We inspect plant rooms for building owners and are building our own wheeled two-legged inspection robot.
It needs a brushless joint actuator, with its control electronics built in, for each of its six driven joints.

1. Quantity: six a year, one robot's set.
2. Output: 16 N m for seconds, 8 N m continuous, 1,200°/s unloaded at 20 V, and endless turning both ways. It must hold 8 N m at a standstill for 10 minutes in 30 °C air.
3. Leg loads: 11.7 kg in normal use. At worst, 230 N on a wheel 50 mm outboard of the output face, with a 100 N sideways push 300 mm down the leg. A fall puts 500 N along the axis into the output.
4. The leg must give way when it strikes a kerb, and our controller reads ground contact from motor current. Play at the output: 1° at most.
5. Frame plate, already designed: 5 mm thick; eight M4 screws on a 106 mm circle; four 3 mm dowels on that circle, each 11.25° from a screw and standing out 4 mm; an 81 mm spigot, 2.5 mm long, with a 76 mm hole.
6. Leg link: six M3 screws on a 54 mm circle, each in a 5 mm hole 4 mm deep. We can pocket the link between them.
7. Room: 130 mm across and 115 mm behind the frame plate, plugs not counted. Mass: 1.5 kg at most.
8. Supply: 20 V tool battery, 25 A at most per joint. The harness has an XT30 power plug, an opposite XT30 for a braking resistor on the chassis, and a four-pole M8 serial plug.
9. Use: dry rooms, 10 to 30 °C. The robot starts in a cradle with its legs in a known pose, and may sink when power fails.
10. Service: motor and electronics are changed on site with hand tools, with leg and frame screws left alone.
11. Price: €700 a joint in parts and material. Our prototype workshop builds it, with one technician and no money for moulds or special cutters.

## Design

### What the leg asks of the joint

The leg's 11.7 kg is 115 N. So 8 N m holds it 70 mm ahead of the axis, and 16 N m holds it 139 mm ahead.

The output bearing's centre lies 13 mm behind the output face. The wheel load tilts it with 230 N × 63 mm = 14.5 N m, and the sideways push adds 100 N × 300 mm = 30 N m. Both can act the same way, so the bearing must take 44.5 N m.

### Getting 16 N m and 200 rpm from 20 V

| Option | Sized at the brief's limits | Verdict |
|---|---|---|
| Direct drive, 92 mm outrunner | gives 2.0 N m at 22 A; 16 N m needs 176 A and 64 times the winding heat | too hot |
| Fast small motor, 50:1 strain wave | 10,000 rpm at the motor; rotor inertia felt 2,500 times at the leg | hard to drive backwards, and dear |
| 9:1 belt, 5 mm pitch | a 14-tooth pulley needs a 126-tooth one, 200 mm across | exceeds 130 mm |
| 9:1 planetary, one stage | ring teeth 99 mm across at the root; inertia felt 81 times | chosen |

The bought motor is a flat outrunner of 90 rpm/V, 92 mm across and 29 mm long. At 20 V it turns at 1,800 rpm, which gives 200 rpm or 1,200°/s at the output before friction. Torque is 2.0 × 9 × 0.9 = 16.2 N m at 22 A, and half that at 11 A. The 0.9 is an assumed efficiency.

### One bearing for the leg

Two ball bearings 30 mm apart would each take 44.5 / 0.03 = 1.5 kN. The second needs a wall of its own behind the planets, about 10 mm more length, and its seat would lie in another printed ring that has to line up with the first. One crossed roller bearing, 70 × 86 × 8 mm, is rated at 370 N m static, eight times the need.

Its outer race is bonded into the front ring, because warm plastic grows away from it. Its inner race is pressed on the flange, because warm plastic grows into it. A fall pushes the outer race rearwards, out of its seat. The race therefore stands 0.25 mm proud and bends back a 0.6 mm spring steel ring, which presses it forwards with an estimated 1 kN. Tilt would lift one side of the race from about 1,000 × 0.042 / 2 = 21 N m on, so the bond has to carry the rest.

The link pulls on six brass inserts. The leg's moment at the output face is 230 × 0.05 + 30 = 41.5 N m, so the worst insert sees 2 × 41.5 / (6 × 0.027) = 512 N. Inserts 15 mm long sit 11 mm deep in the flange, which gives 3 MPa of shear round the 5 mm knurl. Their other 4 mm enter the link as drive pins, with 99 N on each at peak torque.

### Three kinds of tooth

At module 1.5, a 12-tooth sun would need a 144 mm ring. Eight teeth, with planets of 28 and a ring of 64, fit inside 118 mm. A 25° pressure angle and a profile shift of 0.25 bring the undercut limit from 17 teeth down to just over 8.

- **Sun:** 2.0 N m through a 9 mm root with a 4 mm bore is 15 MPa of shear. That is work for steel, not for a print.
- **Planets:** each sun mesh carries 2.0 / (3 × 0.006) = 111 N, and each pin 16 / (3 × 0.027) = 198 N, shared by two 5 × 16 × 5 bearings. At peak torque the planets' roots bear 21 MPa, or 33 where one planet takes 1.6 times its share; acetal's fatigue strength when warm must be set against that before release. Acetal bar takes the bearings' 0.08 mm press fit when cold, but a 50 K rise opens the bore by about 16 × 50 × 0.0001 = 0.08 mm more than the race, so the interference must be worked out again for warm gears.
- **Ring:** internal teeth can't be hobbed, and a shaping cutter for six rings is ruled out. It is printed in nylon.

The ring's reaction is 16 − 2 = 14 N m, and the motor's 2 N m comes through the housing on top. Four 3 mm spring pins on the 106 mm circle take 16 / (4 × 0.053) = 75 N each, and centre front ring, gear and housing without play. Eight M4 tie screws only clamp.

The carrier is split. Three posts on its rear half clamp the inner race and key into the flange with broad pegs. M3 screws run through the posts into inserts set from the far side, which keeps the plastic in compression.

### Keeping the motor off the gearbox

The sun has its own bearing in the flange. Its teeth run on into a hub on the motor's bell as a loose spline, so neither set of bearings loads the other. The same spline lets the motor be drawn out rearwards.

### Heat beside plastic

At 11 A the motor loses an estimated 20 W. Its base sits on a 3 mm aluminium pad and a 3 mm aluminium plate, which also carries the driver. Thirty-two slots in the housing and eight windows in the cap let air through. The plate may pass 70 °C, so the PETG cap is relieved by 1.5 mm over it and seats on the ASA housing alone. A thermistor in the winding makes the driver cut back from 80 °C.

### Pieces and processes

In aluminium, the front ring and housing (about 163 cm³) would weigh 0.44 kg against 0.18 kg in plastic. That could take the joint past 1.5 kg and add long milling hours, so mass and price both choose prints.

| Piece | Material | Process | What it asks of the shape |
|---|---|---|---|
| Front ring, output flange | PETG | filament print, milled | stock on seats and journal |
| Motor housing, carrier | ASA | filament print, milled | slots lean 40°, so they print without support |
| Ring gear | PA12 | powder print | no precise fits |
| Sun | steel C45 | turned, hobbed or milled | shank below the tooth roots |
| Planets | acetal | turned, hobbed or milled | a bearing seat from each side |
| Sun hub | aluminium 6061-T6 | laser-cut, milled | spline and holes from one side |
| Motor plate, pad | aluminium 6061-T6 | laser-cut; plate milled | one sheet thickness |
| Retainer | 301 spring steel | laser-cut | flat |
| Cap | PETG | filament print | rear face on the bed |
| Lid | acrylic | laser-cut, drilled | flat |
| Magnet holder | ASA | filament print | fine layers |

Motor, driver, bearings, pins, inserts, sockets and screws are bought.

### Encoder and leads

The driver's chip reads a magnet on the rear end of the rotor. Four 0.5 mm shims under the magnet set the gap from 1 to 3 mm. Three phase leads arch into the driver's terminal. The two XT30 sockets and the M8 socket lie in open pockets of the cap, held down by the lid, so all wiring is done before the cap goes on. No cable crosses the output.

### Assembly and exchange on site

1. Bond the bearing into the front ring, lay the retainer on it and press in the flange.
2. Add sun, planets and grease; close the carrier; press on the ring gear.
3. Pin and tie the gearbox to the housing.
4. Fit hub, magnet holder, pad and plate to the motor. Slide it in from the rear, turning the flange until the spline engages.
5. Fit and wire the driver, then add cap, sockets and lid.

On site, steps 5 and 4 are reversed. The gearbox stays on the frame. Epoxy can't be left to cure there, so the workshop bonds the thermistor, and the magnet holder with its magnet, to each spare motor beforehand.

### Against the brief

| Target | Verdict |
|---|---|
| 16 N m peak, 8 N m continuous | 16.2 and 8.1 N m calculated; to be tested, as efficiency is assumed. Heat at 8 N m continuous is open: 20 W × 4 K/W = 80 K would end at 110 °C at a standstill, so the turning bell must bring that down to 2.5 K/W, or the motor plate needs more cooling surface |
| 1,200°/s at 20 V | missed: 1,200°/s calculated without friction leaves nothing for friction. The motor must be wound for about 100 rpm/V, which gives 1,333°/s before friction but takes 22 × 100 / 90 = 24.4 A at peak torque; such a winding has to be found in this size, and to be tested |
| 8 N m held for 10 minutes | to be tested; 20 W into 230 J/K and 4 K/W gives a 38 K rise, so 68 °C; after some 15 minutes the driver eases the current back |
| Endless turning | met, with no cable across the output and no stop |
| Leg loads | bearing met, 44.5 of 370 N m; printed parts and the outer race's bond to be tested |
| 500 N fall | to be tested against the estimated 1 kN preload |
| Gives way, contact felt | to be tested |
| 1° of play | 0.85° calculated: 0.3 mm at 27 mm radius, plus 0.2 mm at the spline; printed teeth to be tested |
| Frame plate and link | met, with circles of 106 and 54 mm, an 81 mm register and a 74 mm collar in the 76 mm hole; output face 6 mm proud, 1 mm clear of the plate, so the frame screws need flush heads where the leg sweeps over them; three screw heads and the central bearing, 0.6 mm proud, need pockets in the link |
| 130 × 115 mm | met, 118 × 102 mm |
| 1.5 kg | estimated 1.1 to 1.4 kg; to be weighed |
| 25 A, harness plugs | plugs met; 22 A, but 24.4 A with the faster winding, which rests on the assumed efficiency: supply current at peak torque to be tested |
| Dry rooms, 10 to 30 °C | vents suit dry rooms only; heat to be tested |
| Exchange on site | met, as the spare motor comes with thermistor and magnet holder already bonded on; the encoder is then calibrated again |
| €700 | not costed; printed rings, a single output bearing and a bought motor and driver serve it, but all parts and material must be priced before release |
| Six a year, no special tooling | no moulds; missed on cutters unless a 25° hob can be hired for sun and planets, as the usual ones are 20°; failing that, the workshop must grind a single-tooth cutter for each from a plain tool blank and mill the teeth on a dividing head, which adds hours and needs a trial for play |

I accept these trade-offs. There is no brake, so the leg sinks without power. There is no encoder on the output, so the joint relies on the cradle pose. The teeth need fresh grease every 200 hours, but that one is yours to decide: the motor must come out to reach them through the carrier's 37 mm hole, so please say whether it suits you. A thicker frame plate would need a boss on the link.

The model that follows still has the 90 rpm/V motor, and the way to cut its steel and acetal teeth isn't settled. Please don't release it for building until the faster motor is found, the planets' strength and press fit are settled for warm gears, and all parts and material are priced. The cutter holds up only the sun and the planets.

design.py (build123d, millimetres) builds the pieces and their assembly, and ends with product, the parts list, where each made piece names the folder of its shop programs. Its other words: bodies: what moves as one, the first standing still; joins: how the copies of a body hold; joints: a tree, each at 0 in the pose drawn; flexible: thin and springy; couples: gears, screws, belts and cables; cables: drawn only; order: each copy with the way it comes from, and how far; show: about six seconds of the product at work; stands: false if it is held, hung or bolted down; mounted: what a wall, door or bench holds; part_of: the larger machine; yearly: how many are made in a year; spec: the ratings, loads, sizes and flows of such a product; drives: what moves each axis; tools: tool points with their payload. Part 1 of 2:

FILE: design.py
"""Brushless joint actuator: outrunner, 9:1 planetary stage in printed rings, driver with encoder, vented cap."""

from math import acos, cos, degrees, radians, sin, tan

from build123d import *


# Pieces are built along their own Z, which points to the rear. X_... are stations behind the front ring's face.
# Angles run from the far side (0) over the top (90).

# ---- The stack
BODY_D = 118
FRONT_LEN, GEAR_LEN, HOUSING_LEN, CAP_LEN = 17, 13, 37, 29
X_HOUSING = FRONT_LEN + GEAR_LEN
X_CAP = X_HOUSING + HOUSING_LEN
X_LID = X_CAP + CAP_LEN
AXIS_HEIGHT = BODY_D / 2
LEAD_IN = 0.5  # chamfer of seats and spigots
SEAM = 0.3  # edge break of the printed rings
PRESS, SNUG, CLOSE, BOND = 0.08, 0.03, 0.08, 0.1  # on diameter, machined: a bearing's interference, a dowel's fit, a pilot's play, room for epoxy
PUSH, SLIDE, LOOSE = 0.2, 0.3, 0.5  # on diameter, printed: play round small bought parts, round sockets, and between two prints

# ---- Screws, inserts and pins
BOLTS, BOLT_PHASE = 4, 45  # motor, motor plate, sun hub, driver, cap and lid take four screws each
M3_CLEAR, M4_CLEAR, M3_TAP_DRILL = 3.4, 4.5, 2.5
M3_FITTED, M4_FITTED = 3.1, 4.1  # holes in metal that locate the sun hub and the stator by their screws' shanks
M3_CBORE, M4_CBORE = 6.2, 9.2
M3_CSINK = 2.24 * 3  # ISO 10642
M3_WASHER, M4_WASHER = (3.2, 7, 0.5), (4.3, 9, 0.8)  # ISO 7089
INSERT_LEN, INSERT_HOLE_DEPTH = 6, 7.5
M3_INSERT_D, M4_INSERT_D, M4_KNURL_D = 4, 5.6, 6  # inserts are drawn at their holes' size, without the knurls that melt in
TIE_R, TIE_COUNT, TIE_LEN, TIE_SEAT = 53, 8, 30, 6.5
HIP_PHASE = 180 / TIE_COUNT  # the hip's inserts lie between the tie screws
# Spring pins fill their holes in all three rings: they centre ring gear and motor on the output bearing and take the ring's 14 N m without play.
STACK_PINS, STACK_PIN_D, STACK_PIN_LEN, STACK_PIN_PHASE = 4, 3, 30, HIP_PHASE / 2  # ISO 13337
STACK_PIN_WALL = 0.3  # the light series, so that the pin gives and not the print round it
X_STACK_PIN, STACK_PIN_DEPTH = 5, 6  # the open front ends of their holes take the hip's dowels

# ---- Bearings: bore, outside, width, outside of the inner ring
MAIN_BEARING = (70, 86, 8, 75)  # RAU7008 crossed rollers, 370 N m static: it alone carries the leg's tilting moment
NOSE_BEARING = (8, 22, 7, 12.5)  # 608
PLANET_BEARING = (5, 16, 5, 8.5)  # 625

# ---- Front ring and retainer
LIP_T, LIP_D = 3, 81  # the lip bears on the outer race only; its bore is the register for the hip's spigot
X_RACE = LIP_T + MAIN_BEARING[2]
OUTER_NIP, INNER_NIP = 0.25, 0.2  # the races stand so far out of their seats, so that retainer and posts clamp them
X_RETAINER = X_RACE - OUTER_NIP
RETAINER_T, RETAINER_ROOM = 0.6, 0.6  # a spring ring, which presses with about 1 kN, and the room for it to flex
SPIGOT_D = 114
SKIRT_RELIEF = 0.25  # so that the tie screws clamp through the retainer
X_GEAR = X_RETAINER + RETAINER_T

# ---- Gears, 1 + 64 / 8 = 9 to 1: steel sun, acetal planets, nylon ring; contact ratio 1.2 at the sun, 1.6 at the ring.
# At peak torque the planets' roots bear 21 MPa with their notch, and 33 where one planet takes 1.6 times its share.
MODULE, PRESSURE_ANGLE, SHIFT = 1.5, 25, 0.25  # the sun is shifted out, planets and ring in
SUN_TEETH, PLANET_TEETH, PLANETS = 8, 28, 3
RING_TEETH = SUN_TEETH + 2 * PLANET_TEETH
RATIO = 1 + RING_TEETH / SUN_TEETH
PLANET_THINNING, RING_THINNING, SPLINE_PLAY = 0.2, 0.2, 0.2  # together 0.85 degrees of backlash at the output
ADDENDUM, DEDENDUM = 0.95 * MODULE, 1.25 * MODULE
SUN_TIP_R = MODULE * (SUN_TEETH / 2 + SHIFT) + ADDENDUM
PLANET_TIP_R = MODULE * (PLANET_TEETH / 2 - SHIFT) + ADDENDUM
RING_TIP_R = MODULE * (RING_TEETH / 2 - SHIFT) - ADDENDUM
RING_ROOT_R = MODULE * (RING_TEETH / 2 - SHIFT) + DEDENDUM
ORBIT_R = MODULE * (SUN_TEETH + PLANET_TEETH) / 2
X_PLANET, PLANET_W, END_PLAY = 12.6, 13, 0.2
TOOTH_LEAD = (1.2, 0.6)  # radial and axial: the chamfer by which teeth find their mesh
PLANET_RIB_D, PLANET_SPACER = 13, (5.2, 10, PLANET_W - 2 * PLANET_BEARING[2])  # a rib parts the outer races, a spacer the inner ones
SHROUD_D, GAP_SEAL = 92.6, 1  # the carrier's plate runs this close to the ring's shroud and the sun hub: grease stays in, grit out

# ---- Flange and carrier
FLANGE_D, FLANGE_PROUD = 70, 6
SHOULDER_D, SHOULDER_LAND = 74, 0.6  # the flange's collar and the carrier's posts bear on the inner race
DRIVE_INSERTS, DRIVE_D, DRIVE_NECK_D, DRIVE_PROUD, DRIVE_HEAD = 6, 5, 4.2, 4, 2
DRIVE_LEN, DRIVE_HOLE_D, DRIVE_RELIEF = 15, 4.5, 2  # the knurl melts 0.25 a side into the hole and stops on its step
POST_PHASE = 90
PIN_PHASE = POST_PHASE - 180 / PLANETS
NOSE_PROUD = 0.6
NOSE_DEPTH, NOSE_SHOULDER_D = NOSE_BEARING[2] - NOSE_PROUD, 19.5
CARRIER_SCREW_LEN = 35
PIN_D, PIN_LEN, X_PIN = PLANET_BEARING[0], 24, 5.8
BOSS_D, BOSS_H = 8, 0.4  # bosses bear on the planets' inner races
X_FLANGE_BACK, X_BOSS = X_RACE - INNER_NIP, X_PLANET - END_PLAY
PEG_R, PEG_INSET, PEG_CORNER, PEG_ROOT = 32, 0.7, 2, 0.5  # broad pegs with a round root keep the posts upright on the inner race
PEG_H, PEG_POCKET = 3, 3.2
POST_GAP, POST_INNER_R = 0.8, 22.6
X_PLATE, PLATE_T = X_PLANET + PLANET_W + END_PLAY + BOSS_H, 4.8  # the carrier's rear plate
X_PIN_FLOOR = X_PIN + PIN_LEN + 0.4  # the pins are shut in between two blind holes
X_CARRIER_INSERT = 23.4  # set from the far side, so that the screws put the plastic in compression

# ---- Motor, 8308 outrunner; heights from the bell's face
MOTOR_D, MOTOR_LEN = 92, 29
MOUNT_T = 3  # motor plate and motor pad
X_MOTOR = X_CAP - 2 * MOUNT_T - MOTOR_LEN
BELL_EDGE_R, BELL_T, BELL_HUB_R, BELL_HUB_T, BELL_BOSS_D = 9, 4.2, 21, 6, 21
FORKS, FORK_PHASE, FORK_AT, FORK_R, ARM_W, STEM_W = 6, 15, 43, 12, 3, 6
BAND_Z, BAND_W, BAND_T = 10.5, 11, 1.8
MAGNETS, MAGNET_T, MAGNET_W = 40, 2.2, 5.4
STATOR_D, STATOR_BORE, STATOR_Z, STATOR_TEETH = 83, 54, 12, 36
YOKE_R, TOOTH_W, SHOE_T, SHOE_W, COIL_W, COIL_END = 30, 2.4, 1.5, 5.6, 5, 1.6
BASE_Z, BASE_RIM, BASE_FLAT_D, BASE_T = 22.5, 2.5, 52, 7
BASE_WINDOWS = (  # radius, width, then direction and arc of each; the lead leaves on top
    (35.5, 13, [(45 + 90 * k, 24) for k in range(4)] + [(90 * k + side * 23, 8) for k in range(4) for side in (-1, 1)]),
    (39.5, 4, [(90 * k + side * 9, 13) for k in (0, 2, 3) for side in (-1, 1)]),
    (31, 4, [(90 * k, 30) for k in (0, 2, 3)]))
SHAFT_D, MOTOR_PIN_D, MOTOR_PIN_LEN = 15, 3, 6
MOTOR_PLAY = 0.1  # the motor's own bearings are left undrawn
NUT_AF, NUT_T, NUT_PHASE = 17, 3, 45
BASE_BOLT_R, MOTOR_SCREW_LEN = 20, 12
BELL_BOLT_R = 12.5
SLEEVE_D, SLEEVE_LEN, SLEEVE_LEAN, SLEEVE_TIP_R, SLEEVE_TIP_Z = 5.8, 10, 35, 39.5, 34.5
NTC, NTC_R, NTC_ANGLE = (2.8, 2.4, 4), 31.4, 280  # a thermistor bonded to a coil, through a window of the base
X_NTC = X_MOTOR + BASE_Z + COIL_END

# ---- Sun, its hub, and encoder magnet
# The sun is held by the nose bearing alone. Its teeth run on into the hub as a loose spline, so that the motor's bearings take nothing from the gearbox.
X_SUN_TEETH, X_SUN_END, SUN_SHANK_D = 12, 30.4, 8.8
NOSE_D = NOSE_BEARING[0] - SNUG  # bonded in its bearing
SUN_BORE_D, SUN_BORE_DEPTH = 4, 6  # clears the motor's pin
HUB_D, HUB_T, SPLINE_DEPTH = 35, 5, 4  # the hub's floor is centred on the motor's pin
SPLINE_BORE, SPLINE_FLANK_R, SPLINE_END_R = 11, 7, 8
X_HUB = X_MOTOR - HUB_T
HUB_SCREW_LEN, HUB_SCREW_SEAT = 8, 2
HOLDER_D, HOLDER_PROUD, HOLDER_GAP = 25, 3, 0.6
X_NUT = X_MOTOR + MOTOR_LEN
X_HOLDER, X_MAGNET_FACE = X_NUT + HOLDER_GAP, X_CAP + HOLDER_PROUD
MAGNET_D, MAGNET_H = 6, 3
SHIMS, SHIM_T, SHIM_BORE = 4, 0.5, 2.7  # shims left out before the magnet is bonded open the encoder gap from 1 to 3

# ---- Motor housing, and the aluminium plate that is its rear wall
HOUSING_BORE = 97
RIM_BORE, FRONT_RIM, REAR_RIM = 94, 6, 7.5  # thicker rims back the inserts; the rear one is the motor plate's register
SLOTS, SLOT_LEN, SLOT_W, SLOT_PHASE, VENT_LEAN = 32, 19, 4.2, 2.5, 40
SLOT_CORNER = 0.4  # a nozzle leaves no sharper corner
X_MOUNT = X_CAP - MOUNT_T
EAR_R, EAR_W, EAR_ROOT_R, EAR_PHASE = 51, 10, 3.5, 2.5 * 360 / SLOTS  # ears key the plate to the housing, each over a rib between two slots
EAR_SCREW_LEN, EAR_INSERT_LEN, EAR_HOLE_DEPTH = 8, 5, 6
HOLDER_HOLE_D = 27
LEAD_SLOT_R, LEAD_SLOT_LEN, LEAD_SLOT_W = 38, 12, 9  # the way of the motor's lead
WALL_VENT_R, WALL_VENT_W, WALL_VENTS = 36, 15, ((-4, 48), (60, 30), (176, 48), (256, 64))  # direction and arc; spokes run to the ears and the driver's screws

# ---- Cap and lid
CAP_BORE, CAP_EDGE_R = 92, 4
WINDOWS, WINDOW_W, WINDOW_LEN, WINDOW_Z, WINDOW_CORNER, BAR_W = 8, 29, 13, 6, 2, 6.2
CAP_BOLT_R, CAP_SCREW_LEN, CAP_SCREW_SEAT = 51, 10, 5
HEAT_GAP, CAP_BOSS_D = 1.5, 6  # the cap stands clear of the hot motor plate, and keeps a wall round its screws
LID_BOLT_R, LID_SCREW_LEN, LID_SCREW_SINK = 49, 10, 2  # the heads lie under the lid's face
LID_D, LID_T = BODY_D - 2 * CAP_EDGE_R, 6
LID_VENT_W, LID_VENT_PITCH = 7, 12
LID_VENT_LENS = {-2: 64, -1: 80, 0: 80, 1: 80, 3: 44}  # by row from the axis; the terminal's screws take row 2
SHELF_EDGE, SHELF_Y, SHELF_T = 44, -29.5, 8  # three pads back the lid's inserts; the shelf below the driver holds the sockets

# ---- Driver, ODrive S1; heights from the board's top
SPACER_D, SPACER_LEN, BOARD_SCREW_LEN = 5, 5, 12
BOARD_W, BOARD_H, BOARD_T, BOARD_CORNER = 66, 50, 2, 3
BOARD_HOLES = (60, 44.4)
X_BOARD = X_CAP + SPACER_LEN
X_PARTS = X_BOARD + BOARD_T
POLES, POLE_PITCH, ENTRY_Z, ENTRY_D, ENTRY_DEPTH = 7, 6.35, 5, 4, 6
TERMINAL_BACK, TERMINAL_FRONT, TERMINAL_H, TURRET_H, TURRET_D = 17, 29.5, 17, 4.5, 6.2
TERMINAL_Y = (TERMINAL_BACK + TERMINAL_FRONT) / 2
TERMINAL_SCREW_H = 3
CANS, CAN_D, CAN_H, CAN_Y, CAN_PITCH = 4, 10, 13, 10.7, 12
CAN_SOCKET, CAN_SOCKET_YS = (5, 8.3, 4.3), (-3.9, -12.7)
HEADER, HEADER_Y, HEADER_WALL, HEADER_LATCH = (34, 10.6, 8.5), -19.7, 1.2, (8, 3.6, 3)
PLUG_H, PLUG_SINK, KEY_W = 8, 5, 4
CHIP_T = 1
CONTROLLER, CONTROLLER_AT = (10, 10, 1.4), (0, -4)
CHOKE, CHOKE_AT = (4.5, 4.5, 2.4), (-28, 3.6)
GATE_CHIP, GATE_CHIP_AT, ENCODER_CHIP = (7, 7), (-16, -6), (4, 4)
FETS, FET, FET_PITCH, FET_Y = 7, (5, 6), 8, 14
SHUNTS, SHUNT, SHUNT_PITCH, SHUNT_Y = 3, (6.4, 3.2), 16, 7.5

# ---- Panel sockets: body, flange, place, and window in the lid
# Their flanges lie in pockets of the cap, shut in by the lid. The pockets open toward the driver, so that the sockets go in and come out wired.
SOCKET_LEN, SOCKET_FLANGE_T, CUP_LEN = 10.2, 2, 3.5
XT30, XT30_FLANGE, XT30_PITCH, XT30_NOSE = (10.2, 5.2), (18, 8), 5, 6
M8_D, M8_AF, M8_THREAD_D, M8_POLES, M8_POLE_R = 10, 13, 8, 4, 1.7  # IEC 61076-2-104; the plug screws in and stands clear of the lid
XT30_AT, M8_Y = (22, -36), -36.5
POWER_SOCKET = (XT30, XT30_FLANGE, XT30_AT)
DUMP_SOCKET = (XT30, XT30_FLANGE, (-XT30_AT[0], XT30_AT[1]))
SIGNAL_SOCKET = ((M8_D, M8_D), (M8_AF, M8_AF / cos(radians(30))), (0, M8_Y))
SOCKETS = (POWER_SOCKET, DUMP_SOCKET, SIGNAL_SOCKET)
XT30_WINDOW, M8_WINDOW_D = (12, 7), M8_D + LOOSE
X_SOCKET = X_LID + LID_T - SOCKET_LEN
X_CUP, X_PLUG_BACK = X_SOCKET - CUP_LEN, X_PARTS + HEADER[2] - PLUG_SINK + PLUG_H
POWER_LEAD_D, DUMP_LEAD_D, SIGNAL_LEAD_D, SIGNAL_PITCH = 2.6, 2.3, 1, 2  # 16, 18 and 28 AWG
LEAD_BEND_R, OUTER_LEAD_LEAN, INNER_LEAD_LEAN = 8, 65, 85  # the service loops' bends, and how far their arches lean to the rear
PHASE_CORE_R, PHASE_SPLAY = 1.5, 0.3  # the three leads' places in the sleeve, and how they fan out

UP = (Align.CENTER, Align.CENTER, Align.MIN)
DOWN = (Align.CENTER, Align.CENTER, Align.MAX)


# ---------------------------------------------------------------- sketches that several pieces share
def level(z):
    return Plane.XY.offset(z)


def underside(z):
    """A face that looks to the front; angles on it count the other way."""
    return Plane((0, 0, z), x_dir=(1, 0, 0), z_dir=(0, 0, -1))


def polar(r, angle):
    return r * cos(radians(angle)), r * sin(radians(angle))


def spots(r, count, phase=0.0):
    return [polar(r, phase + k * 360 / count) for k in range(count)]


def section(*points):
    """Half section through (radius, height) points, to be revolved about Z."""
    with BuildSketch(Plane.XZ) as sketch:
        with BuildLine():
            Polyline(*points, close=True)
        make_face()
    return sketch.sketch


def seat(d, mouth, floor):
    """Half section of a round seat with its lead-in."""
    way = 1 if floor > mouth else -1
    return section((0, mouth), (d / 2 + LEAD_IN, mouth), (d / 2, mouth + way * LEAD_IN), (d / 2, floor), (0, floor))


def arc_pads(z, r, width, arcs, corner):
    """Arc-shaped pads with rounded corners; arcs lists the direction and the angle of each."""
    with BuildSketch(level(z)) as sketch:
        for middle, arc in arcs:
            outer, inner, ends = r + width / 2, r - width / 2, (middle - arc / 2, middle, middle + arc / 2)
            with BuildLine():
                ThreePointArc(*(polar(outer, a) for a in ends))
                ThreePointArc(*(polar(inner, a) for a in ends))
                Line(polar(inner, ends[0]), polar(outer, ends[0]))
                Line(polar(inner, ends[2]), polar(outer, ends[2]))
            make_face()
        fillet(sketch.vertices(), corner)
    return sketch.sketch


def plate_outline(z, play=0.0):
    """The motor plate's seat in the housing, with its ears; play is added on diameter, and is negative for the plate itself."""
    with BuildSketch(level(z)) as sketch:
        Circle((RIM_BORE + play) / 2)
        with PolarLocations(EAR_R - EAR_W / 2, BOLTS, EAR_PHASE):
            SlotCenterToCenter(EAR_W, EAR_W + play)
        fillet([v for v in sketch.vertices() if abs(Vector(v.X, v.Y).length - (RIM_BORE + play) / 2) < 0.01
                and min((Vector(v.X, v.Y) - Vector(p)).length for p in spots(EAR_R, BOLTS, EAR_PHASE)) < EAR_W], EAR_ROOT_R - play / 2)
    return sketch.sketch


def peg_outlines(z, play=0.0):
    """The pockets in the flange, which follow the posts' outline; play is added on diameter."""
    inset = PEG_INSET - play / 2
    with BuildSketch(level(z)) as sketch:
        Circle(PEG_R + play / 2)
        Circle(POST_INNER_R + inset, mode=Mode.SUBTRACT)
        with PolarLocations(ORBIT_R, PLANETS, PIN_PHASE):
            Circle(PLANET_TIP_R + POST_GAP + inset, mode=Mode.SUBTRACT)
        fillet(sketch.vertices(), PEG_CORNER + play / 2)
    return sketch.sketch


def involute_wheel(z, teeth, shift, phase, thinning=0.0, internal=False, radii=None):
    """Outline of a spur wheel with a tooth at phase and rounded roots; internal gives the void of a ring gear. radii: root, both ends of the flanks, crest."""
    pitch_r, step, at_pitch = MODULE * teeth / 2, 360 / teeth, radians(PRESSURE_ANGLE)
    base_r, datum = pitch_r * cos(at_pitch), pitch_r + shift * MODULE
    thickness = radians(step) * pitch_r / 2 + 2 * shift * MODULE * tan(at_pitch) - thinning
    depths = (-ADDENDUM, -ADDENDUM, MODULE, DEDENDUM) if internal else (-DEDENDUM, -MODULE, ADDENDUM, ADDENDUM)
    root, low, high, crest = radii or (datum + depth for depth in depths)

    def half_angle(r):
        roll = acos(min(base_r / r, 1))
        return degrees(thickness / (2 * pitch_r) + tan(at_pitch) - at_pitch - tan(roll) + roll)

    start = max(low, base_r)
    steps = [start + (high - start) * share for share in (0, 0.15, 0.4, 0.7, 1)]
    with BuildSketch(level(z)) as sketch:
        with BuildLine():
            for k in range(teeth):
                middle = phase + k * step
                for side in (-1, 1):
                    flank = [polar(r, middle + side * half_angle(r)) for r in steps]
                    ThreePointArc(*flank[:3])
                    ThreePointArc(*flank[2:])
                    if start > low:
                        Line(polar(low, middle + side * half_angle(low)), flank[0])
                ThreePointArc(polar(high, middle - half_angle(high)), polar(crest, middle), polar(high, middle + half_angle(high)))
                ThreePointArc(polar(low, middle + half_angle(low)), polar(root, middle + step / 2), polar(low, middle + step - half_angle(low)))
        make_face()
    return sketch.sketch


def tooth_lead(tips, end, way):
    """Half section of the chamfer on a wheel's teeth; way points from their end into the wheel."""
    radial, axial = TOOTH_LEAD
    return section((tips - radial, end), (tips + radial, end), (tips + radial, end + 2 * way * axial))


def spline(z):
    """The hole in the hub that takes the sun's teeth."""
    return involute_wheel(z, SUN_TEETH, SHIFT, PIN_PHASE, -SPLINE_PLAY, radii=(SPLINE_BORE / 2, SPLINE_BORE / 2, SPLINE_FLANK_R, SPLINE_END_R))


def rim_plane(angle, z):
    """Tangent to the outside at that angle: x runs round the rim, y to the rear."""
    return Plane((*polar(BODY_D / 2, angle), z), x_dir=(*polar(1, angle + 90), 0), z_dir=(*polar(1, angle), 0))


def leaning_strip(width, length):
    """Corners of a slot or bar that leans from the axis."""
    shift = length / 2 * tan(radians(VENT_LEAN))
    return [(-shift - width / 2, -length / 2), (-shift + width / 2, -length / 2), (shift + width / 2, length / 2), (shift - width / 2, length / 2)]


# ---------------------------------------------------------------- made pieces
def make_front_ring():
    """Seat of the output bearing; its face bolts to the hip."""
    outer, skirt, bore, end = BODY_D / 2, (SPIGOT_D + LOOSE) / 2, (MAIN_BEARING[1] + BOND) / 2, FRONT_LEN - SKIRT_RELIEF
    with BuildPart() as ring:
        revolve(section((LIP_D / 2 + LEAD_IN, 0), (outer - SEAM, 0), (outer, SEAM), (outer, end),
                        (skirt + LEAD_IN, end), (skirt, end - LEAD_IN), (skirt, X_RETAINER), (bore + LEAD_IN, X_RETAINER),
                        (bore, X_RETAINER - LEAD_IN), (bore, LIP_T), (LIP_D / 2, LIP_T), (LIP_D / 2, LEAD_IN)), Axis.Z)
        with Locations(underside(0)):
            with PolarLocations(TIE_R, TIE_COUNT):
                CounterBoreHole(M4_CLEAR / 2, M4_CBORE / 2, TIE_SEAT)
            with PolarLocations(TIE_R, TIE_COUNT, HIP_PHASE):
                CounterSinkHole(M4_INSERT_D / 2, M4_INSERT_D / 2 + SEAM, INSERT_HOLE_DEPTH, 90)
            with PolarLocations(TIE_R, STACK_PINS, -STACK_PIN_PHASE):
                CounterSinkHole(STACK_PIN_D / 2, STACK_PIN_D / 2 + LEAD_IN, X_RETAINER, 90)
        with Locations(level(X_RETAINER)), PolarLocations(TIE_R, STACK_PINS, STACK_PIN_PHASE):
            Cone(STACK_PIN_D / 2, STACK_PIN_D / 2 + LEAD_IN, LEAD_IN, align=DOWN, mode=Mode.SUBTRACT)
    return ring.part


def make_retainer():
    """Spring ring, clamped by its rim; its inner edge is bent back by the output bearing's outer race, and presses it on the front ring's lip."""
    with BuildPart() as retainer:
        with BuildSketch():
            Circle(SPIGOT_D / 2)
            Circle(LIP_D / 2, mode=Mode.SUBTRACT)
            with PolarLocations(TIE_R, TIE_COUNT):
                Circle(M4_CLEAR / 2, mode=Mode.SUBTRACT)
            with PolarLocations(TIE_R, STACK_PINS, STACK_PIN_PHASE):
                Circle(M4_CLEAR / 2, mode=Mode.SUBTRACT)
        extrude(amount=RETAINER_T)
    return retainer.part


def make_ring_gear():
    """The fixed ring; its toothed spigot reaches into the front ring, and a shroud closes the teeth at the rear."""
    length, step, teeth = (x - X_GEAR for x in (X_HOUSING, FRONT_LEN, X_PLATE))
    outer, spigot, tips, heel, shroud = BODY_D / 2, SPIGOT_D / 2, RING_TIP_R, RING_ROOT_R + SEAM, SHROUD_D / 2
    with BuildPart() as gear:
        revolve(section((tips + LEAD_IN, RETAINER_ROOM), (heel, RETAINER_ROOM), (heel, 0), (spigot - LEAD_IN, 0), (spigot, LEAD_IN), (spigot, step),
                        (outer - SEAM, step), (outer, step + SEAM), (outer, length - SEAM), (outer - SEAM, length), (shroud, length), (shroud, teeth),
                        (tips - LEAD_IN, teeth), (tips - LEAD_IN, RETAINER_ROOM + 2 * LEAD_IN)), Axis.Z)
        with PolarLocations(TIE_R, TIE_COUNT):
            Hole(M4_CLEAR / 2)
        with Locations(level(length)), PolarLocations(TIE_R, STACK_PINS, STACK_PIN_PHASE):
            CounterSinkHole(STACK_PIN_D / 2, STACK_PIN_D / 2 + LEAD_IN, length, 90)
        extrude(involute_wheel(0, RING_TEETH, -SHIFT, PIN_PHASE + 180 / RING_TEETH, -RING_THINNING, internal=True), teeth, dir=(0, 0, 1), mode=Mode.SUBTRACT)
    return gear.part


def make_motor_housing():
    """Slotted hoop; the motor goes in from the rear on its plate, while the gearbox stays on the hip."""
    outer, bore, rim, rear = BODY_D / 2, HOUSING_BORE / 2, RIM_BORE / 2, HOUSING_LEN - REAR_RIM
    with BuildPart() as housing:
        revolve(section((rim + LEAD_IN, 0), (outer - SEAM, 0), (outer, SEAM), (outer, HOUSING_LEN - SEAM), (outer - SEAM, HOUSING_LEN), (rim, HOUSING_LEN),
                        (rim, rear), (bore, rear - (bore - rim)), (bore, FRONT_RIM + bore - rim), (rim, FRONT_RIM), (rim, LEAD_IN)), Axis.Z)
        extrude(plate_outline(HOUSING_LEN), MOUNT_T, dir=(0, 0, -1), mode=Mode.SUBTRACT)
        chamfer(housing.faces().sort_by(Axis.Z)[-1].inner_wires()[0].edges(), LEAD_IN)
        with BuildSketch(*(rim_plane(SLOT_PHASE + k * 360 / SLOTS, HOUSING_LEN / 2) for k in range(SLOTS))) as slot:
            Polygon(*leaning_strip(SLOT_W, SLOT_LEN), align=None)
            fillet(slot.vertices(), SLOT_CORNER)
        extrude(amount=bore - outer - 2, mode=Mode.SUBTRACT)
        with Locations(underside(0)):
            with PolarLocations(TIE_R, TIE_COUNT):
                CounterSinkHole(M4_INSERT_D / 2, M4_INSERT_D / 2 + SEAM, INSERT_HOLE_DEPTH, 90)
            with PolarLocations(TIE_R, STACK_PINS, -STACK_PIN_PHASE):
                CounterSinkHole(STACK_PIN_D / 2, STACK_PIN_D / 2 + LEAD_IN, STACK_PIN_DEPTH, 90)
        with Locations(level(HOUSING_LEN - MOUNT_T)), PolarLocations(EAR_R, BOLTS, EAR_PHASE):
            CounterSinkHole(M3_INSERT_D / 2, M3_INSERT_D / 2 + SEAM, EAR_HOLE_DEPTH, 90)
        with Locations(level(HOUSING_LEN)), PolarLocations(CAP_BOLT_R, BOLTS, BOLT_PHASE):
            CounterSinkHole(M3_INSERT_D / 2, M3_INSERT_D / 2 + SEAM, INSERT_HOLE_DEPTH, 90)
    return housing.part


def make_motor_plate():
    """Carries stator and driver, metal on metal, and spreads the motor's heat into the vented cap."""
    with BuildPart() as plate:
        extrude(plate_outline(0, -CLOSE), MOUNT_T, dir=(0, 0, 1))
        with BuildSketch():
            Circle(HOLDER_HOLE_D / 2)
            with Locations((0, LEAD_SLOT_R)):
                SlotOverall(LEAD_SLOT_LEN, LEAD_SLOT_W, rotation=90)
        extrude(amount=MOUNT_T, mode=Mode.SUBTRACT)
        extrude(arc_pads(0, WALL_VENT_R, WALL_VENT_W, WALL_VENTS, 3), MOUNT_T, dir=(0, 0, 1), mode=Mode.SUBTRACT)
        with Locations(level(MOUNT_T)):
            with PolarLocations(BASE_BOLT_R, BOLTS, BOLT_PHASE):
                Hole(M4_FITTED / 2)
            with GridLocations(*BOARD_HOLES, 2, 2):
                Hole(1.5)
            with PolarLocations(EAR_R, BOLTS, EAR_PHASE):
                CounterSinkHole(M3_CLEAR / 2, M3_CSINK / 2, MOUNT_T, 90)
    return plate.part


def make_motor_pad():
    """Conducts from the motor's base to the plate, and leaves an air way between them."""
    with BuildPart() as pad:
        with BuildSketch():
            Circle(BASE_FLAT_D / 2)
            Circle(HOLDER_HOLE_D / 2, mode=Mode.SUBTRACT)
            with PolarLocations(BASE_BOLT_R, BOLTS, BOLT_PHASE):
                Circle(M4_CLEAR / 2, mode=Mode.SUBTRACT)
        extrude(amount=MOUNT_T)
    return pad.part


def make_cap():
    """Vented hoop round the driver, with a shelf for the three sockets; it passes over the wired driver, and seats on the housing alone."""
    with BuildPart() as cap:
        Cylinder(BODY_D / 2, CAP_LEN, align=UP)
        fillet(cap.edges().sort_by(Axis.Z)[-1], CAP_EDGE_R)
        chamfer(cap.edges().sort_by(Axis.Z)[0], SEAM)
        revolve(seat(CAP_BORE, HEAT_GAP, CAP_LEN - SHELF_T), Axis.Z, mode=Mode.SUBTRACT)
        extrude(plate_outline(0, 2 * HEAT_GAP), HEAT_GAP, dir=(0, 0, 1), mode=Mode.SUBTRACT)
        with PolarLocations(CAP_BOLT_R, BOLTS, BOLT_PHASE):
            Cylinder(CAP_BOSS_D / 2, HEAT_GAP, align=UP)
        with BuildSketch(level(CAP_LEN)):
            Circle(CAP_BORE / 2)
            with Locations((0, (SHELF_EDGE + SHELF_Y) / 2)):
                Rectangle(2 * SHELF_EDGE, SHELF_EDGE - SHELF_Y, mode=Mode.INTERSECT)
            for (width, height), _, (across, up) in SOCKETS:
                with Locations((across, up - (height + SLIDE) / 2)):
                    Rectangle(width + SLIDE, 2 * SHELF_T, align=(Align.CENTER, Align.MIN))
        extrude(amount=-SHELF_T, mode=Mode.SUBTRACT)
        for _, (width, height), place in SOCKETS:
            with Locations((*place, CAP_LEN)):
                Box(width + SLIDE, height + SLIDE, SOCKET_FLANGE_T, align=DOWN, mode=Mode.SUBTRACT)
            with BuildSketch(level(CAP_LEN)), Locations(place):
                Rectangle(width + SLIDE + 2 * LEAD_IN, height + SLIDE + 2 * LEAD_IN)
            extrude(amount=-LEAD_IN, taper=45, mode=Mode.SUBTRACT)
        with BuildSketch(*(rim_plane((k + 0.5) * 360 / WINDOWS, WINDOW_Z + WINDOW_LEN / 2) for k in range(WINDOWS))):
            RectangleRounded(WINDOW_W, WINDOW_LEN, WINDOW_CORNER)
            Polygon(*leaning_strip(BAR_W, WINDOW_LEN), align=None, mode=Mode.SUBTRACT)
        extrude(amount=(CAP_BORE - BODY_D) / 2 - 3, mode=Mode.SUBTRACT)
        with Locations(level(CAP_LEN)):
            with PolarLocations(CAP_BOLT_R, BOLTS, BOLT_PHASE):
                CounterBoreHole(M3_CLEAR / 2, M3_CBORE / 2, CAP_LEN - CAP_SCREW_SEAT)
            with PolarLocations(LID_BOLT_R, BOLTS):
                CounterSinkHole(M3_INSERT_D / 2, M3_INSERT_D / 2 + SEAM, INSERT_HOLE_DEPTH, 90)
    return cap.part


def make_lid():
    """Closes the cap and holds the sockets' flanges down. The robot's cables are tied to the bars between its vents."""
    with BuildPart() as lid:
        with BuildSketch():
            Circle(LID_D / 2)
            with Locations((0, TERMINAL_Y)):
                SlotCenterToCenter((POLES - 1) * POLE_PITCH, TURRET_D + 2 * SLIDE, mode=Mode.SUBTRACT)
            for k, length in LID_VENT_LENS.items():
                with Locations((0, k * LID_VENT_PITCH)):
                    SlotOverall(length, LID_VENT_W, mode=Mode.SUBTRACT)
            with Locations(POWER_SOCKET[2], DUMP_SOCKET[2]):
                RectangleRounded(*XT30_WINDOW, 1, mode=Mode.SUBTRACT)
            with Locations(SIGNAL_SOCKET[2]):
                Circle(M8_WINDOW_D / 2, mode=Mode.SUBTRACT)
        extrude(amount=LID_T)
        with Locations(level(LID_T)), PolarLocations(LID_BOLT_R, BOLTS):
            CounterBoreHole(M3_CLEAR / 2, M3_CBORE / 2, LID_SCREW_SINK)
    return lid.part


def make_output_flange():
    """Front half of the carrier; a collar inside the front ring is the front shoulder of the output bearing's inner race."""
    shoulder, back, boss_top = (FLANGE_PROUD + x for x in (LIP_T, X_FLANGE_BACK, X_BOSS))
    outer, collar, journal, bore = FLANGE_D / 2, SHOULDER_D / 2, (MAIN_BEARING[0] + PRESS) / 2, NOSE_SHOULDER_D / 2
    land, sunk = shoulder - SHOULDER_LAND, DRIVE_LEN - DRIVE_PROUD
    with BuildPart() as flange:
        revolve(section((bore, 0), (outer - SEAM, 0), (outer, SEAM), (outer, land - (collar - outer)), (collar, land), (collar, shoulder), (journal, shoulder),
                        (journal, back - LEAD_IN), (journal - LEAD_IN, back), (bore + LEAD_IN, back), (bore, back - LEAD_IN)), Axis.Z)
        revolve(seat(NOSE_BEARING[1] + SNUG, 0, NOSE_DEPTH), Axis.Z, mode=Mode.SUBTRACT)
        with Locations(underside(0)), PolarLocations(ORBIT_R, DRIVE_INSERTS):
            CounterSinkHole(DRIVE_HOLE_D / 2, DRIVE_HOLE_D / 2 + SEAM, sunk, 90)
            Hole(M3_CLEAR / 2, sunk + DRIVE_RELIEF)
        with Locations(level(boss_top)), PolarLocations(ORBIT_R, PLANETS, PIN_PHASE):
            Cylinder(BOSS_D / 2, boss_top - back, align=DOWN)
            CounterSinkHole((PIN_D - SNUG) / 2, PIN_D / 2 + SEAM, X_BOSS - X_PIN, 90)
        extrude(peg_outlines(back), PEG_POCKET, dir=(0, 0, -1), mode=Mode.SUBTRACT)
        chamfer(flange.edges(Select.LAST).group_by(Axis.Z)[-1], LEAD_IN)
        with Locations(level(back)), PolarLocations(ORBIT_R, PLANETS, POST_PHASE):
            Hole(M3_CLEAR / 2)
    return flange.part


def make_carrier():
    """Rear half of the carrier; the ends of its posts clamp the inner race, and its plate shuts the gears off from the motor."""
    plate = X_PLATE - X_RACE
    back, rim, bore = plate + PLATE_T, SHROUD_D / 2 - GAP_SEAL, HUB_D / 2 + GAP_SEAL
    with BuildPart() as carrier:
        with BuildSketch():
            Circle(SHOULDER_D / 2)
            Circle(POST_INNER_R, mode=Mode.SUBTRACT)
            with PolarLocations(ORBIT_R, PLANETS, PIN_PHASE):
                Circle(PLANET_TIP_R + POST_GAP, mode=Mode.SUBTRACT)
        extrude(amount=plate)
        fillet([e for e in carrier.edges().filter_by(Axis.Z) if Vector(e.center().X, e.center().Y).length > ORBIT_R], 1.5)
        revolve(section((bore, plate), (rim, plate), (rim, back - LEAD_IN), (rim - LEAD_IN, back), (bore + LEAD_IN, back), (bore, back - LEAD_IN)), Axis.Z)
        extrude(peg_outlines(0, -CLOSE), PEG_H, dir=(0, 0, -1))
        fillet(carrier.edges(Select.LAST).group_by(Axis.Z)[-1], PEG_ROOT)
        chamfer(carrier.edges().group_by(Axis.Z)[0], LEAD_IN)
        with Locations(level(back)), PolarLocations(ORBIT_R, PLANETS, POST_PHASE):
            CounterBoreHole(M3_CLEAR / 2, M3_INSERT_D / 2, X_PLATE + PLATE_T - X_CARRIER_INSERT)
        with Locations(underside(plate - BOSS_H)), PolarLocations(ORBIT_R, PLANETS, -PIN_PHASE):
            Cylinder(BOSS_D / 2, BOSS_H, align=DOWN)
            CounterSinkHole((PIN_D + SNUG) / 2, PIN_D / 2 + SEAM, X_PIN_FLOOR - X_PLATE + BOSS_H, 90)
    return carrier.part


def make_sun():
    """Pinion shaft; its nose runs in the flange, and the rear ends of its teeth plug into the hub."""
    teeth, end = X_SUN_TEETH + FLANGE_PROUD, X_SUN_END + FLANGE_PROUD
    nose, shank = NOSE_D / 2, SUN_SHANK_D / 2
    with BuildPart() as sun:
        extrude(involute_wheel(teeth, SUN_TEETH, SHIFT, PIN_PHASE), end - teeth, dir=(0, 0, 1))
        revolve(tooth_lead(SUN_TIP_R, teeth, 1), Axis.Z, mode=Mode.SUBTRACT)
        revolve(tooth_lead(SUN_TIP_R, end, -1), Axis.Z, mode=Mode.SUBTRACT)
        revolve(section((0, 0), (nose - LEAD_IN, 0), (nose, LEAD_IN), (nose, NOSE_DEPTH), (shank, NOSE_DEPTH), (shank, teeth), (0, teeth)), Axis.Z)
        with Locations(level(end)):
            Hole(SUN_BORE_D / 2, SUN_BORE_DEPTH)
    return sun.part


def make_sun_hub():
    """Screwed to the motor's bell; drives the sun by all eight of its teeth."""
    with BuildPart() as hub:
        Cylinder(HUB_D / 2, HUB_T, align=UP)
        extrude(spline(0), SPLINE_DEPTH, dir=(0, 0, 1), mode=Mode.SUBTRACT)
        Cone(SPLINE_BORE / 2 + LEAD_IN, SPLINE_BORE / 2 - LEAD_IN, 2 * LEAD_IN, align=UP, mode=Mode.SUBTRACT)
        Hole((MOTOR_PIN_D + SNUG) / 2)
        with Locations(underside(0)), PolarLocations(BELL_BOLT_R, BOLTS, BOLT_PHASE):
            CounterBoreHole(M3_FITTED / 2, M3_CBORE / 2, HUB_SCREW_SEAT)
    return hub.part


def make_planet():
    """Planet gear; the ends of its teeth are chamfered to find the sun's and the ring's."""
    bore = PLANET_BEARING[1] - PRESS
    with BuildPart() as planet:
        extrude(involute_wheel(0, PLANET_TEETH, -SHIFT, 180 / PLANET_TEETH, PLANET_THINNING), PLANET_W, dir=(0, 0, 1))
        revolve(tooth_lead(PLANET_TIP_R, 0, 1), Axis.Z, mode=Mode.SUBTRACT)
        revolve(tooth_lead(PLANET_TIP_R, PLANET_W, -1), Axis.Z, mode=Mode.SUBTRACT)
        Hole(PLANET_RIB_D / 2)
        revolve(seat(bore, 0, PLANET_BEARING[2]), Axis.Z, mode=Mode.SUBTRACT)
        revolve(seat(bore, PLANET_W, PLANET_W - PLANET_BEARING[2]), Axis.Z, mode=Mode.SUBTRACT)
    return planet.part


def make_magnet_holder():
    """Keyed on the motor's shaft nut; carries the encoder magnet."""
    length = X_MAGNET_FACE - X_HOLDER
    with BuildPart() as holder:
        Cylinder(HOLDER_D / 2, length, align=UP)
        with BuildSketch():
            RegularPolygon((NUT_AF + PUSH) / 2, 6, major_radius=False, rotation=NUT_PHASE)
        extrude(amount=NUT_T - HOLDER_GAP, mode=Mode.SUBTRACT)
        chamfer(holder.edges().group_by(Axis.Z)[0] + holder.edges().group_by(Axis.Z)[-1], SEAM)
        revolve(seat(MAGNET_D + PUSH, length, length - MAGNET_H - SHIMS * SHIM_T), Axis.Z, mode=Mode.SUBTRACT)
    return holder.part


# ---------------------------------------------------------------- the bought motor
def make_motor_bell():
    outer, inner = MOTOR_D / 2, MOTOR_D / 2 - BELL_T
    with BuildPart() as bell:
        with BuildSketch(Plane.XZ):
            with BuildLine():
                FilletPolyline((0, 0), (outer, 0), (outer, BAND_Z), radius=BELL_EDGE_R)
                FilletPolyline((0, BELL_T), (inner, BELL_T), (inner, BAND_Z), radius=BELL_EDGE_R - BELL_T)
                Line((0, 0), (0, BELL_T))
                Line((inner, BAND_Z), (outer, BAND_Z))
            make_face()
        revolve(axis=Axis.Z)
        with BuildSketch():
            Circle(outer + 1)
            with PolarLocations((BELL_HUB_R + FORK_AT) / 2, FORKS, FORK_PHASE):
                Rectangle(FORK_AT - BELL_HUB_R + 2, STEM_W, mode=Mode.SUBTRACT)
            with PolarLocations(FORK_AT, FORKS, FORK_PHASE):
                Circle(FORK_R + ARM_W / 2, mode=Mode.SUBTRACT)
                Circle(FORK_R - ARM_W / 2)
            Circle(outer + 1, mode=Mode.INTERSECT)
            Circle(BELL_HUB_R, mode=Mode.SUBTRACT)
        extrude(amount=BELL_EDGE_R, mode=Mode.SUBTRACT)
        Cylinder(BELL_HUB_R, BELL_HUB_T, align=UP)
        Cylinder(BELL_BOSS_D / 2, BAND_Z, align=UP)
        Hole(SHAFT_D / 2)
        with PolarLocations(BELL_BOLT_R, BOLTS, BOLT_PHASE):
            Cylinder(1.5, BELL_HUB_T, align=UP, mode=Mode.SUBTRACT)
    return bell.part


def make_motor_band():
    inner = MOTOR_D / 2 - BAND_T
    with BuildPart() as band:
        with BuildSketch(level(BAND_Z)):
            Circle(MOTOR_D / 2)
            Circle(inner, mode=Mode.SUBTRACT)
            with PolarLocations(inner - MAGNET_T / 2, MAGNETS):
                Rectangle(MAGNET_T, MAGNET_W)
        extrude(amount=BAND_W)
    return band.part


def make_motor_shaft():
    with BuildPart() as shaft:
        Cylinder(SHAFT_D / 2, MOTOR_LEN + NUT_T, align=UP)
        Cylinder(MOTOR_PIN_D / 2, MOTOR_PIN_LEN, align=DOWN)
    return shaft.part


def make_motor_nut():
    with BuildPart() as nut:
        with BuildSketch(level(MOTOR_LEN)):
            RegularPolygon(NUT_AF / 2, 6, major_radius=False, rotation=NUT_PHASE)
            Circle(SHAFT_D / 2, mode=Mode.SUBTRACT)
        extrude(amount=NUT_T)
    return nut.part


def make_motor_stator():
    outer = STATOR_D / 2
    with BuildPart() as stator:
        with BuildSketch(level(STATOR_Z)):
            Circle(YOKE_R)
            with PolarLocations((YOKE_R + outer) / 2 - 0.5, STATOR_TEETH):
                Rectangle(outer - YOKE_R, TOOTH_W)
            with PolarLocations(outer, STATOR_TEETH):
                Rectangle(2 * SHOE_T, SHOE_W)
            Circle(outer, mode=Mode.INTERSECT)
            Circle(STATOR_BORE / 2, mode=Mode.SUBTRACT)
        extrude(amount=BASE_Z - STATOR_Z)
    return stator.part


def make_motor_winding():
    stack, middle = BASE_Z - STATOR_Z, (BASE_Z + STATOR_Z) / 2
    with BuildPart() as winding:
        with BuildSketch(*(Plane((*polar(YOKE_R, a), middle), x_dir=(0, 0, 1), z_dir=(*polar(1, a), 0)) for a in range(0, 360, 360 // STATOR_TEETH))):
            RectangleRounded(stack + 2 * COIL_END, COIL_W, COIL_END)
            Rectangle(stack, TOOTH_W, mode=Mode.SUBTRACT)
        extrude(amount=STATOR_D / 2 - SHOE_T - YOKE_R - 1)
        revolve(section((YOKE_R - 1, STATOR_Z - 1), (YOKE_R + 1, STATOR_Z - 1), (YOKE_R + 1, STATOR_Z - 0.2), (YOKE_R - 1, STATOR_Z - 0.2)), Axis.Z)
    return winding.part


SLEEVE_TIP = Plane((0, SLEEVE_TIP_R, SLEEVE_TIP_Z), z_dir=(0, sin(radians(SLEEVE_LEAN)), cos(radians(SLEEVE_LEAN))))


def make_motor_base():
    outer, rim, bore, hub, web = MOTOR_D / 2, MOTOR_D / 2 - 3, (SHAFT_D + MOTOR_PLAY) / 2, BELL_BOSS_D / 2 + 2, MOTOR_LEN - BASE_T
    carrier = STATOR_BORE / 2
    with BuildPart() as base:
        revolve(section((bore, BAND_Z + MOTOR_PLAY), (hub, BAND_Z + MOTOR_PLAY), (hub, web), (carrier - 2, web), (carrier - 2, STATOR_Z), (carrier, STATOR_Z),
                        (carrier, MOTOR_LEN - 3), (rim, BASE_Z + 1.5), (rim, BASE_Z), (outer, BASE_Z), (outer, BASE_Z + BASE_RIM), (BASE_FLAT_D / 2, MOTOR_LEN),
                        (hub + 1, MOTOR_LEN), (hub + 1, MOTOR_LEN - MOTOR_PLAY), (bore, MOTOR_LEN - MOTOR_PLAY)), Axis.Z)
        for r, width, arcs in BASE_WINDOWS:
            extrude(arc_pads(BASE_Z, r, width, arcs, 1.5), BASE_T, dir=(0, 0, 1), mode=Mode.SUBTRACT)
        with Locations(level(MOTOR_LEN)), PolarLocations(BASE_BOLT_R, BOLTS, BOLT_PHASE):
            Hole(2, BASE_T)
        with Locations(SLEEVE_TIP):
            Cylinder(SLEEVE_D / 2, SLEEVE_LEN, align=DOWN, mode=Mode.SUBTRACT)
    return base.part


def make_motor_sleeve():
    with BuildPart() as sleeve:
        with Locations(SLEEVE_TIP):
            Cylinder(SLEEVE_D / 2, SLEEVE_LEN, align=DOWN)
    return sleeve.part


# ---------------------------------------------------------------- the bought driver and the connectors
def make_driver_board():
    with BuildPart() as board:
        with BuildSketch():
            RectangleRounded(BOARD_W, BOARD_H, BOARD_CORNER)
            with GridLocations(*BOARD_HOLES, 2, 2):
                Circle(1.6, mode=Mode.SUBTRACT)
        extrude(amount=BOARD_T)
    return board.part


def make_terminal_block():
    with BuildPart() as block:
        with BuildSketch(Plane.YZ):
            Polygon((TERMINAL_BACK, 0), (TERMINAL_FRONT, 0), (TERMINAL_FRONT, 12), (TERMINAL_Y + 3.4, TERMINAL_H), (TERMINAL_Y - 3.4, TERMINAL_H),
                    (TERMINAL_BACK + 2, 11), (TERMINAL_BACK, 11), align=None)
        extrude(amount=POLES * POLE_PITCH / 2, both=True)
        with BuildSketch(level(TERMINAL_H)), Locations((0, TERMINAL_Y)), GridLocations(POLE_PITCH, 0, POLES, 1):
            RegularPolygon(TURRET_D / 2, 8, major_radius=False, rotation=180 / 8)
        extrude(amount=TURRET_H)
        with Locations((0, TERMINAL_Y, TERMINAL_H + TURRET_H)), GridLocations(POLE_PITCH, 0, POLES, 1):
            Hole(ENTRY_D / 2, TURRET_H + TERMINAL_SCREW_H)
        with Locations(Plane((0, TERMINAL_FRONT, ENTRY_Z), x_dir=(1, 0, 0), z_dir=(0, 1, 0))), GridLocations(POLE_PITCH, 0, POLES, 1):
            Hole(ENTRY_D / 2, ENTRY_DEPTH)
    return block.part


def make_terminal_screw():
    with BuildPart() as screw:
        Cylinder(ENTRY_D / 2, TERMINAL_SCREW_H, align=UP)
        with Locations(level(TERMINAL_SCREW_H)):
            Box(ENTRY_D, 0.8, 1, align=DOWN, mode=Mode.SUBTRACT)
    return screw.part


def make_capacitor():
    r = CAN_D / 2
    with BuildPart() as can:
        revolve(section((0, 0), (r - 1, 0), (r - 1, 1), (r, 1), (r, 2.3), (r - 0.3, 2.8), (r, 3.3), (r, CAN_H - SEAM), (r - SEAM, CAN_H), (0, CAN_H)), Axis.Z)
    return can.part


def make_can_socket():
    """JST GH, four poles, side entry."""
    depth, width, height = CAN_SOCKET
    with BuildPart() as socket:
        Box(depth, width, height, align=(Align.MIN, Align.CENTER, Align.MIN))
        with BuildSketch(Plane.YZ):
            with Locations((0, 1.6)):
                Rectangle(width - 1.8, 2)
            with Locations((0, 3.1)):
                Rectangle(width - 3.8, 1.4)
        extrude(amount=depth - 1, mode=Mode.SUBTRACT)
    return socket.part

def make_header():
    width, depth, height = HEADER
    with BuildPart() as header:
        Box(width, depth, height, align=UP)
        with Locations((0, depth / 2, height / 2)):
            Box(*HEADER_LATCH)
        with Locations(level(height)):
            Box(width - 2 * HEADER_WALL, depth - 2 * HEADER_WALL, PLUG_SINK, align=DOWN, mode=Mode.SUBTRACT)
            with Locations((0, depth / 2 - HEADER_WALL)):
                Box(KEY_W, HEADER_WALL, PLUG_SINK, align=DOWN, mode=Mode.SUBTRACT)
    return header.part


def make_signal_plug():
    width, depth, _ = HEADER
    with BuildPart() as plug:
        Box(width - 2 * HEADER_WALL + SNUG, depth - 2 * HEADER_WALL + SNUG, PLUG_H, align=UP)
        with Locations((0, depth / 2 - HEADER_WALL)):
            Box(KEY_W, HEADER_WALL, PLUG_H, align=UP)
    return plug.part


def make_chip(width, length, height=CHIP_T):
    with BuildPart() as chip:
        Box(width, length, height, align=UP)
    return chip.part


def make_power_socket(nose=0.0):
    """Keyed XT30 with its flange and solder cups: a shroud round pins, or, with a nose, the female half."""
    width, height = XT30
    key, wall, pin = height / 4, 0.7, XT30_PITCH / 5
    w, h = width / 2 - wall, height / 2 - wall
    with BuildPart() as socket:
        Box(width, height, SOCKET_LEN - nose, align=UP)
        with Locations(level(X_LID - X_SOCKET)):
            Box(*XT30_FLANGE, SOCKET_FLANGE_T, align=DOWN)
        with BuildSketch(level(SOCKET_LEN)):
            Polygon((-w, -h), (w - key, -h), (w, key - h), (w, h - key), (w - key, h), (-w, h), align=None)
        extrude(amount=-XT30_NOSE, mode=Mode.ADD if nose else Mode.SUBTRACT)
        with Locations(level(-CUP_LEN)), GridLocations(XT30_PITCH, 0, 2, 1):
            Cylinder(pin, CUP_LEN + SOCKET_LEN - 1, align=UP)
        if nose:
            with Locations(level(SOCKET_LEN)), GridLocations(XT30_PITCH, 0, 2, 1):
                Hole(pin, nose)
    return socket.part


def make_signal_socket():
    """M8 socket with its hexagon collar and solder cups; the uneven pattern of its poles, which keys it, is drawn even"""
    with BuildPart() as socket:
        Cylinder(M8_D / 2, SOCKET_LEN, align=UP)
        with BuildSketch(level(X_LID - X_SOCKET)):
            RegularPolygon(M8_AF / 2, 6, major_radius=False, rotation=30)
        extrude(amount=-SOCKET_FLANGE_T)
        with BuildSketch(level(SOCKET_LEN)):
            Circle(M8_THREAD_D / 2)
            Circle(M8_POLE_R + 1, mode=Mode.SUBTRACT)
            with PolarLocations(M8_POLE_R, M8_POLES, BOLT_PHASE):
                Circle(SIGNAL_LEAD_D / 2)
        extrude(amount=-LID_T + 1, mode=Mode.SUBTRACT)
        with PolarLocations(M8_POLE_R, M8_POLES, BOLT_PHASE):
            Cylinder(SIGNAL_LEAD_D / 2, CUP_LEN, align=DOWN)
    return socket.part


# ---------------------------------------------------------------- standard parts
def make_tube(bore, outside, length, align=UP):
    with BuildPart() as tube:
        Cylinder(outside / 2, length, align=align)
        Cylinder(bore / 2, length, align=align, mode=Mode.SUBTRACT)
    return tube.part


def make_rod(d, length, edge):
    with BuildPart() as rod:
        Cylinder(d / 2, length, align=UP)
        chamfer(rod.edges().filter_by(GeomType.CIRCLE), edge)
    return rod.part


def make_bearing(bore, outside, width, inner_d):
    """Inner ring, and outer ring with its seals."""
    race = outside / 2 - (inner_d - bore) / 2
    with BuildPart() as outer:
        revolve(section((inner_d / 2 + 0.05, 0.3), (race, 0.3), (race, 0), (outside / 2, 0), (outside / 2, width), (race, width),
                        (race, width - 0.3), (inner_d / 2 + 0.05, width - 0.3)), Axis.Z)
    return make_tube(bore, inner_d, width), outer.part


def make_screw(d, length, button=False):
    """ISO 4762 socket cap, or ISO 7380 button head."""
    head_d, head_h, key = ({3: (5.7, 1.65, 2), 4: (7.6, 2.2, 2.5)} if button else {3: (5.5, 3, 2.5), 4: (7, 4, 3)})[d]
    with BuildPart() as screw:
        Cylinder(head_d / 2, head_h, align=UP)
        fillet(screw.edges().sort_by(Axis.Z)[-1], 0.85 * head_h if button else 0.1 * d)
        Cylinder(d / 2, length, align=DOWN)
        chamfer(screw.edges().sort_by(Axis.Z)[0], 0.12 * d)
        with BuildSketch(level(head_h)):
            RegularPolygon(key / 2, 6, major_radius=False)
        extrude(amount=-0.55 * head_h, mode=Mode.SUBTRACT)
    return screw.part


def make_countersunk_screw(length):
    """ISO 10642 M3; its origin is the top of its head."""
    with BuildPart() as screw:
        revolve(section((0, 0), (M3_CSINK / 2, 0), (1.5, 1.5 - M3_CSINK / 2), (1.5, 0.3 - length), (1.2, -length), (0, -length)), Axis.Z)
        with BuildSketch():
            RegularPolygon(1, 6, major_radius=False)
        extrude(amount=-1.1, mode=Mode.SUBTRACT)
    return screw.part


def make_spring_pin():
    """ISO 13337, light duty, squeezed from 3.4 to its holes' size."""
    with BuildPart() as pin:
        Cylinder(STACK_PIN_D / 2, STACK_PIN_LEN, align=UP)
        chamfer(pin.edges().filter_by(GeomType.CIRCLE), STACK_PIN_WALL / 2)
        Hole(STACK_PIN_D / 2 - STACK_PIN_WALL)
        Box(STACK_PIN_D, 0.3, STACK_PIN_LEN, align=(Align.MIN, Align.CENTER, Align.MIN), mode=Mode.SUBTRACT)
    return pin.part


def make_drive_insert():
    """Long M3 insert, drawn at its hole's size where its knurls have melted in. What stands out enters the link as a drive pin;
    the link bears on its end, so that the screw's preload stays in the brass."""
    r, neck, shank = DRIVE_D / 2, DRIVE_NECK_D / 2, DRIVE_HOLE_D / 2
    with BuildPart() as insert:
        revolve(section((1.5, 0), (r, 0), (r, -DRIVE_HEAD), (neck, -DRIVE_HEAD), (neck, -DRIVE_PROUD), (shank, -DRIVE_PROUD), (shank, -DRIVE_LEN), (1.5, -DRIVE_LEN)), Axis.Z)
    return insert.part


# ---------------------------------------------------------------- places
AXIS = Location(Plane((0, 0, AXIS_HEIGHT), x_dir=(0, 1, 0), z_dir=(1, 0, 0)))
FORWARD = Rot(180, 0, 0)


def at(x, across=0.0, up=0.0):
    return AXIS * Pos(across, up, x)


def circle(x, r, count, phase=0.0):
    return [at(x) * Rot(0, 0, phase + k * 360 / count) * Pos(r, 0, 0) for k in range(count)]


def row(x, up, count, pitch):
    return [at(x, (k - (count - 1) / 2) * pitch, up) for k in range(count)]


def board_holes():
    return [(a * BOARD_HOLES[0] / 2, b * BOARD_HOLES[1] / 2) for a in (-1, 1) for b in (-1, 1)]


def board_corners(x):
    return [at(x, *place) for place in board_holes()]


def point(x, across=0.0, up=0.0):
    return [x, across, AXIS_HEIGHT + up]


if __name__ == "__main__":
    planet, capacitor, can_socket, drive_insert = make_planet(), make_capacitor(), make_can_socket(), make_drive_insert()
    main_inner, main_outer = make_bearing(*MAIN_BEARING)
    nose_inner, nose_outer = make_bearing(*NOSE_BEARING)
    planet_inner, planet_outer = make_bearing(*PLANET_BEARING)
    m3_insert, m4_insert = make_tube(3, M3_INSERT_D, INSERT_LEN, DOWN), make_tube(4, M4_INSERT_D, INSERT_LEN, DOWN)
    ear_insert, ear_screw, stack_pin = make_tube(3, M3_INSERT_D, EAR_INSERT_LEN, DOWN), make_countersunk_screw(EAR_SCREW_LEN), make_spring_pin()
    tie_screw, carrier_screw, hub_screw = make_screw(4, TIE_LEN), make_screw(3, CARRIER_SCREW_LEN), make_screw(3, HUB_SCREW_LEN, button=True)
    board_screw, cap_screw = make_screw(3, BOARD_SCREW_LEN), make_screw(3, CAP_SCREW_LEN)
    motor_screw, lid_screw = make_screw(4, MOTOR_SCREW_LEN, button=True), make_screw(3, LID_SCREW_LEN, button=True)
    pin, planet_spacer = make_rod(PIN_D, PIN_LEN, 0.5), make_tube(*PLANET_SPACER)
    carrier_washer, tie_washer = make_tube(*M3_WASHER), make_tube(*M4_WASHER)
    spacer, shim = make_tube(3.2, SPACER_D, SPACER_LEN), make_tube(SHIM_BORE, MAGNET_D, SHIM_T)
    transistor, shunt, terminal_screw = make_chip(*FET), make_chip(*SHUNT), make_terminal_screw()
    planet_turn = 360 / PLANETS * SUN_TEETH / PLANET_TEETH  # each planet rolls on this far from the one before
    planet_places = [place * Rot(0, 0, k * planet_turn) for k, place in enumerate(circle(X_PLANET, ORBIT_R, PLANETS, PIN_PHASE))]
    planet_bearing_places = [place * Pos(0, 0, z) for place in planet_places for z in (0, PLANET_W - PLANET_BEARING[2])]
    x_carrier_screw, x_tie_screw = -FLANGE_PROUD - M3_WASHER[2], TIE_SEAT - M4_WASHER[2]
    x_nose, x_magnet = -FLANGE_PROUD - NOSE_PROUD, X_MAGNET_FACE - MAGNET_H

    assembly = Compound(children=[
        at(X_HOUSING) * make_motor_housing(),  # Motor housing-1
        at(0) * make_front_ring(),  # Front ring-1
        at(X_RETAINER) * make_retainer(),  # Bearing retainer-1
        at(X_GEAR) * make_ring_gear(),  # Ring gear-1
        at(X_MOUNT) * make_motor_plate(),  # Motor plate-1
        at(X_MOUNT - MOUNT_T) * make_motor_pad(),  # Motor pad-1
        at(X_CAP) * make_cap(),  # Cap-1
        at(X_LID) * make_lid(),  # Lid-1
        at(-FLANGE_PROUD) * make_output_flange(),  # Output flange-1
        at(X_RACE) * make_carrier(),  # Carrier-1
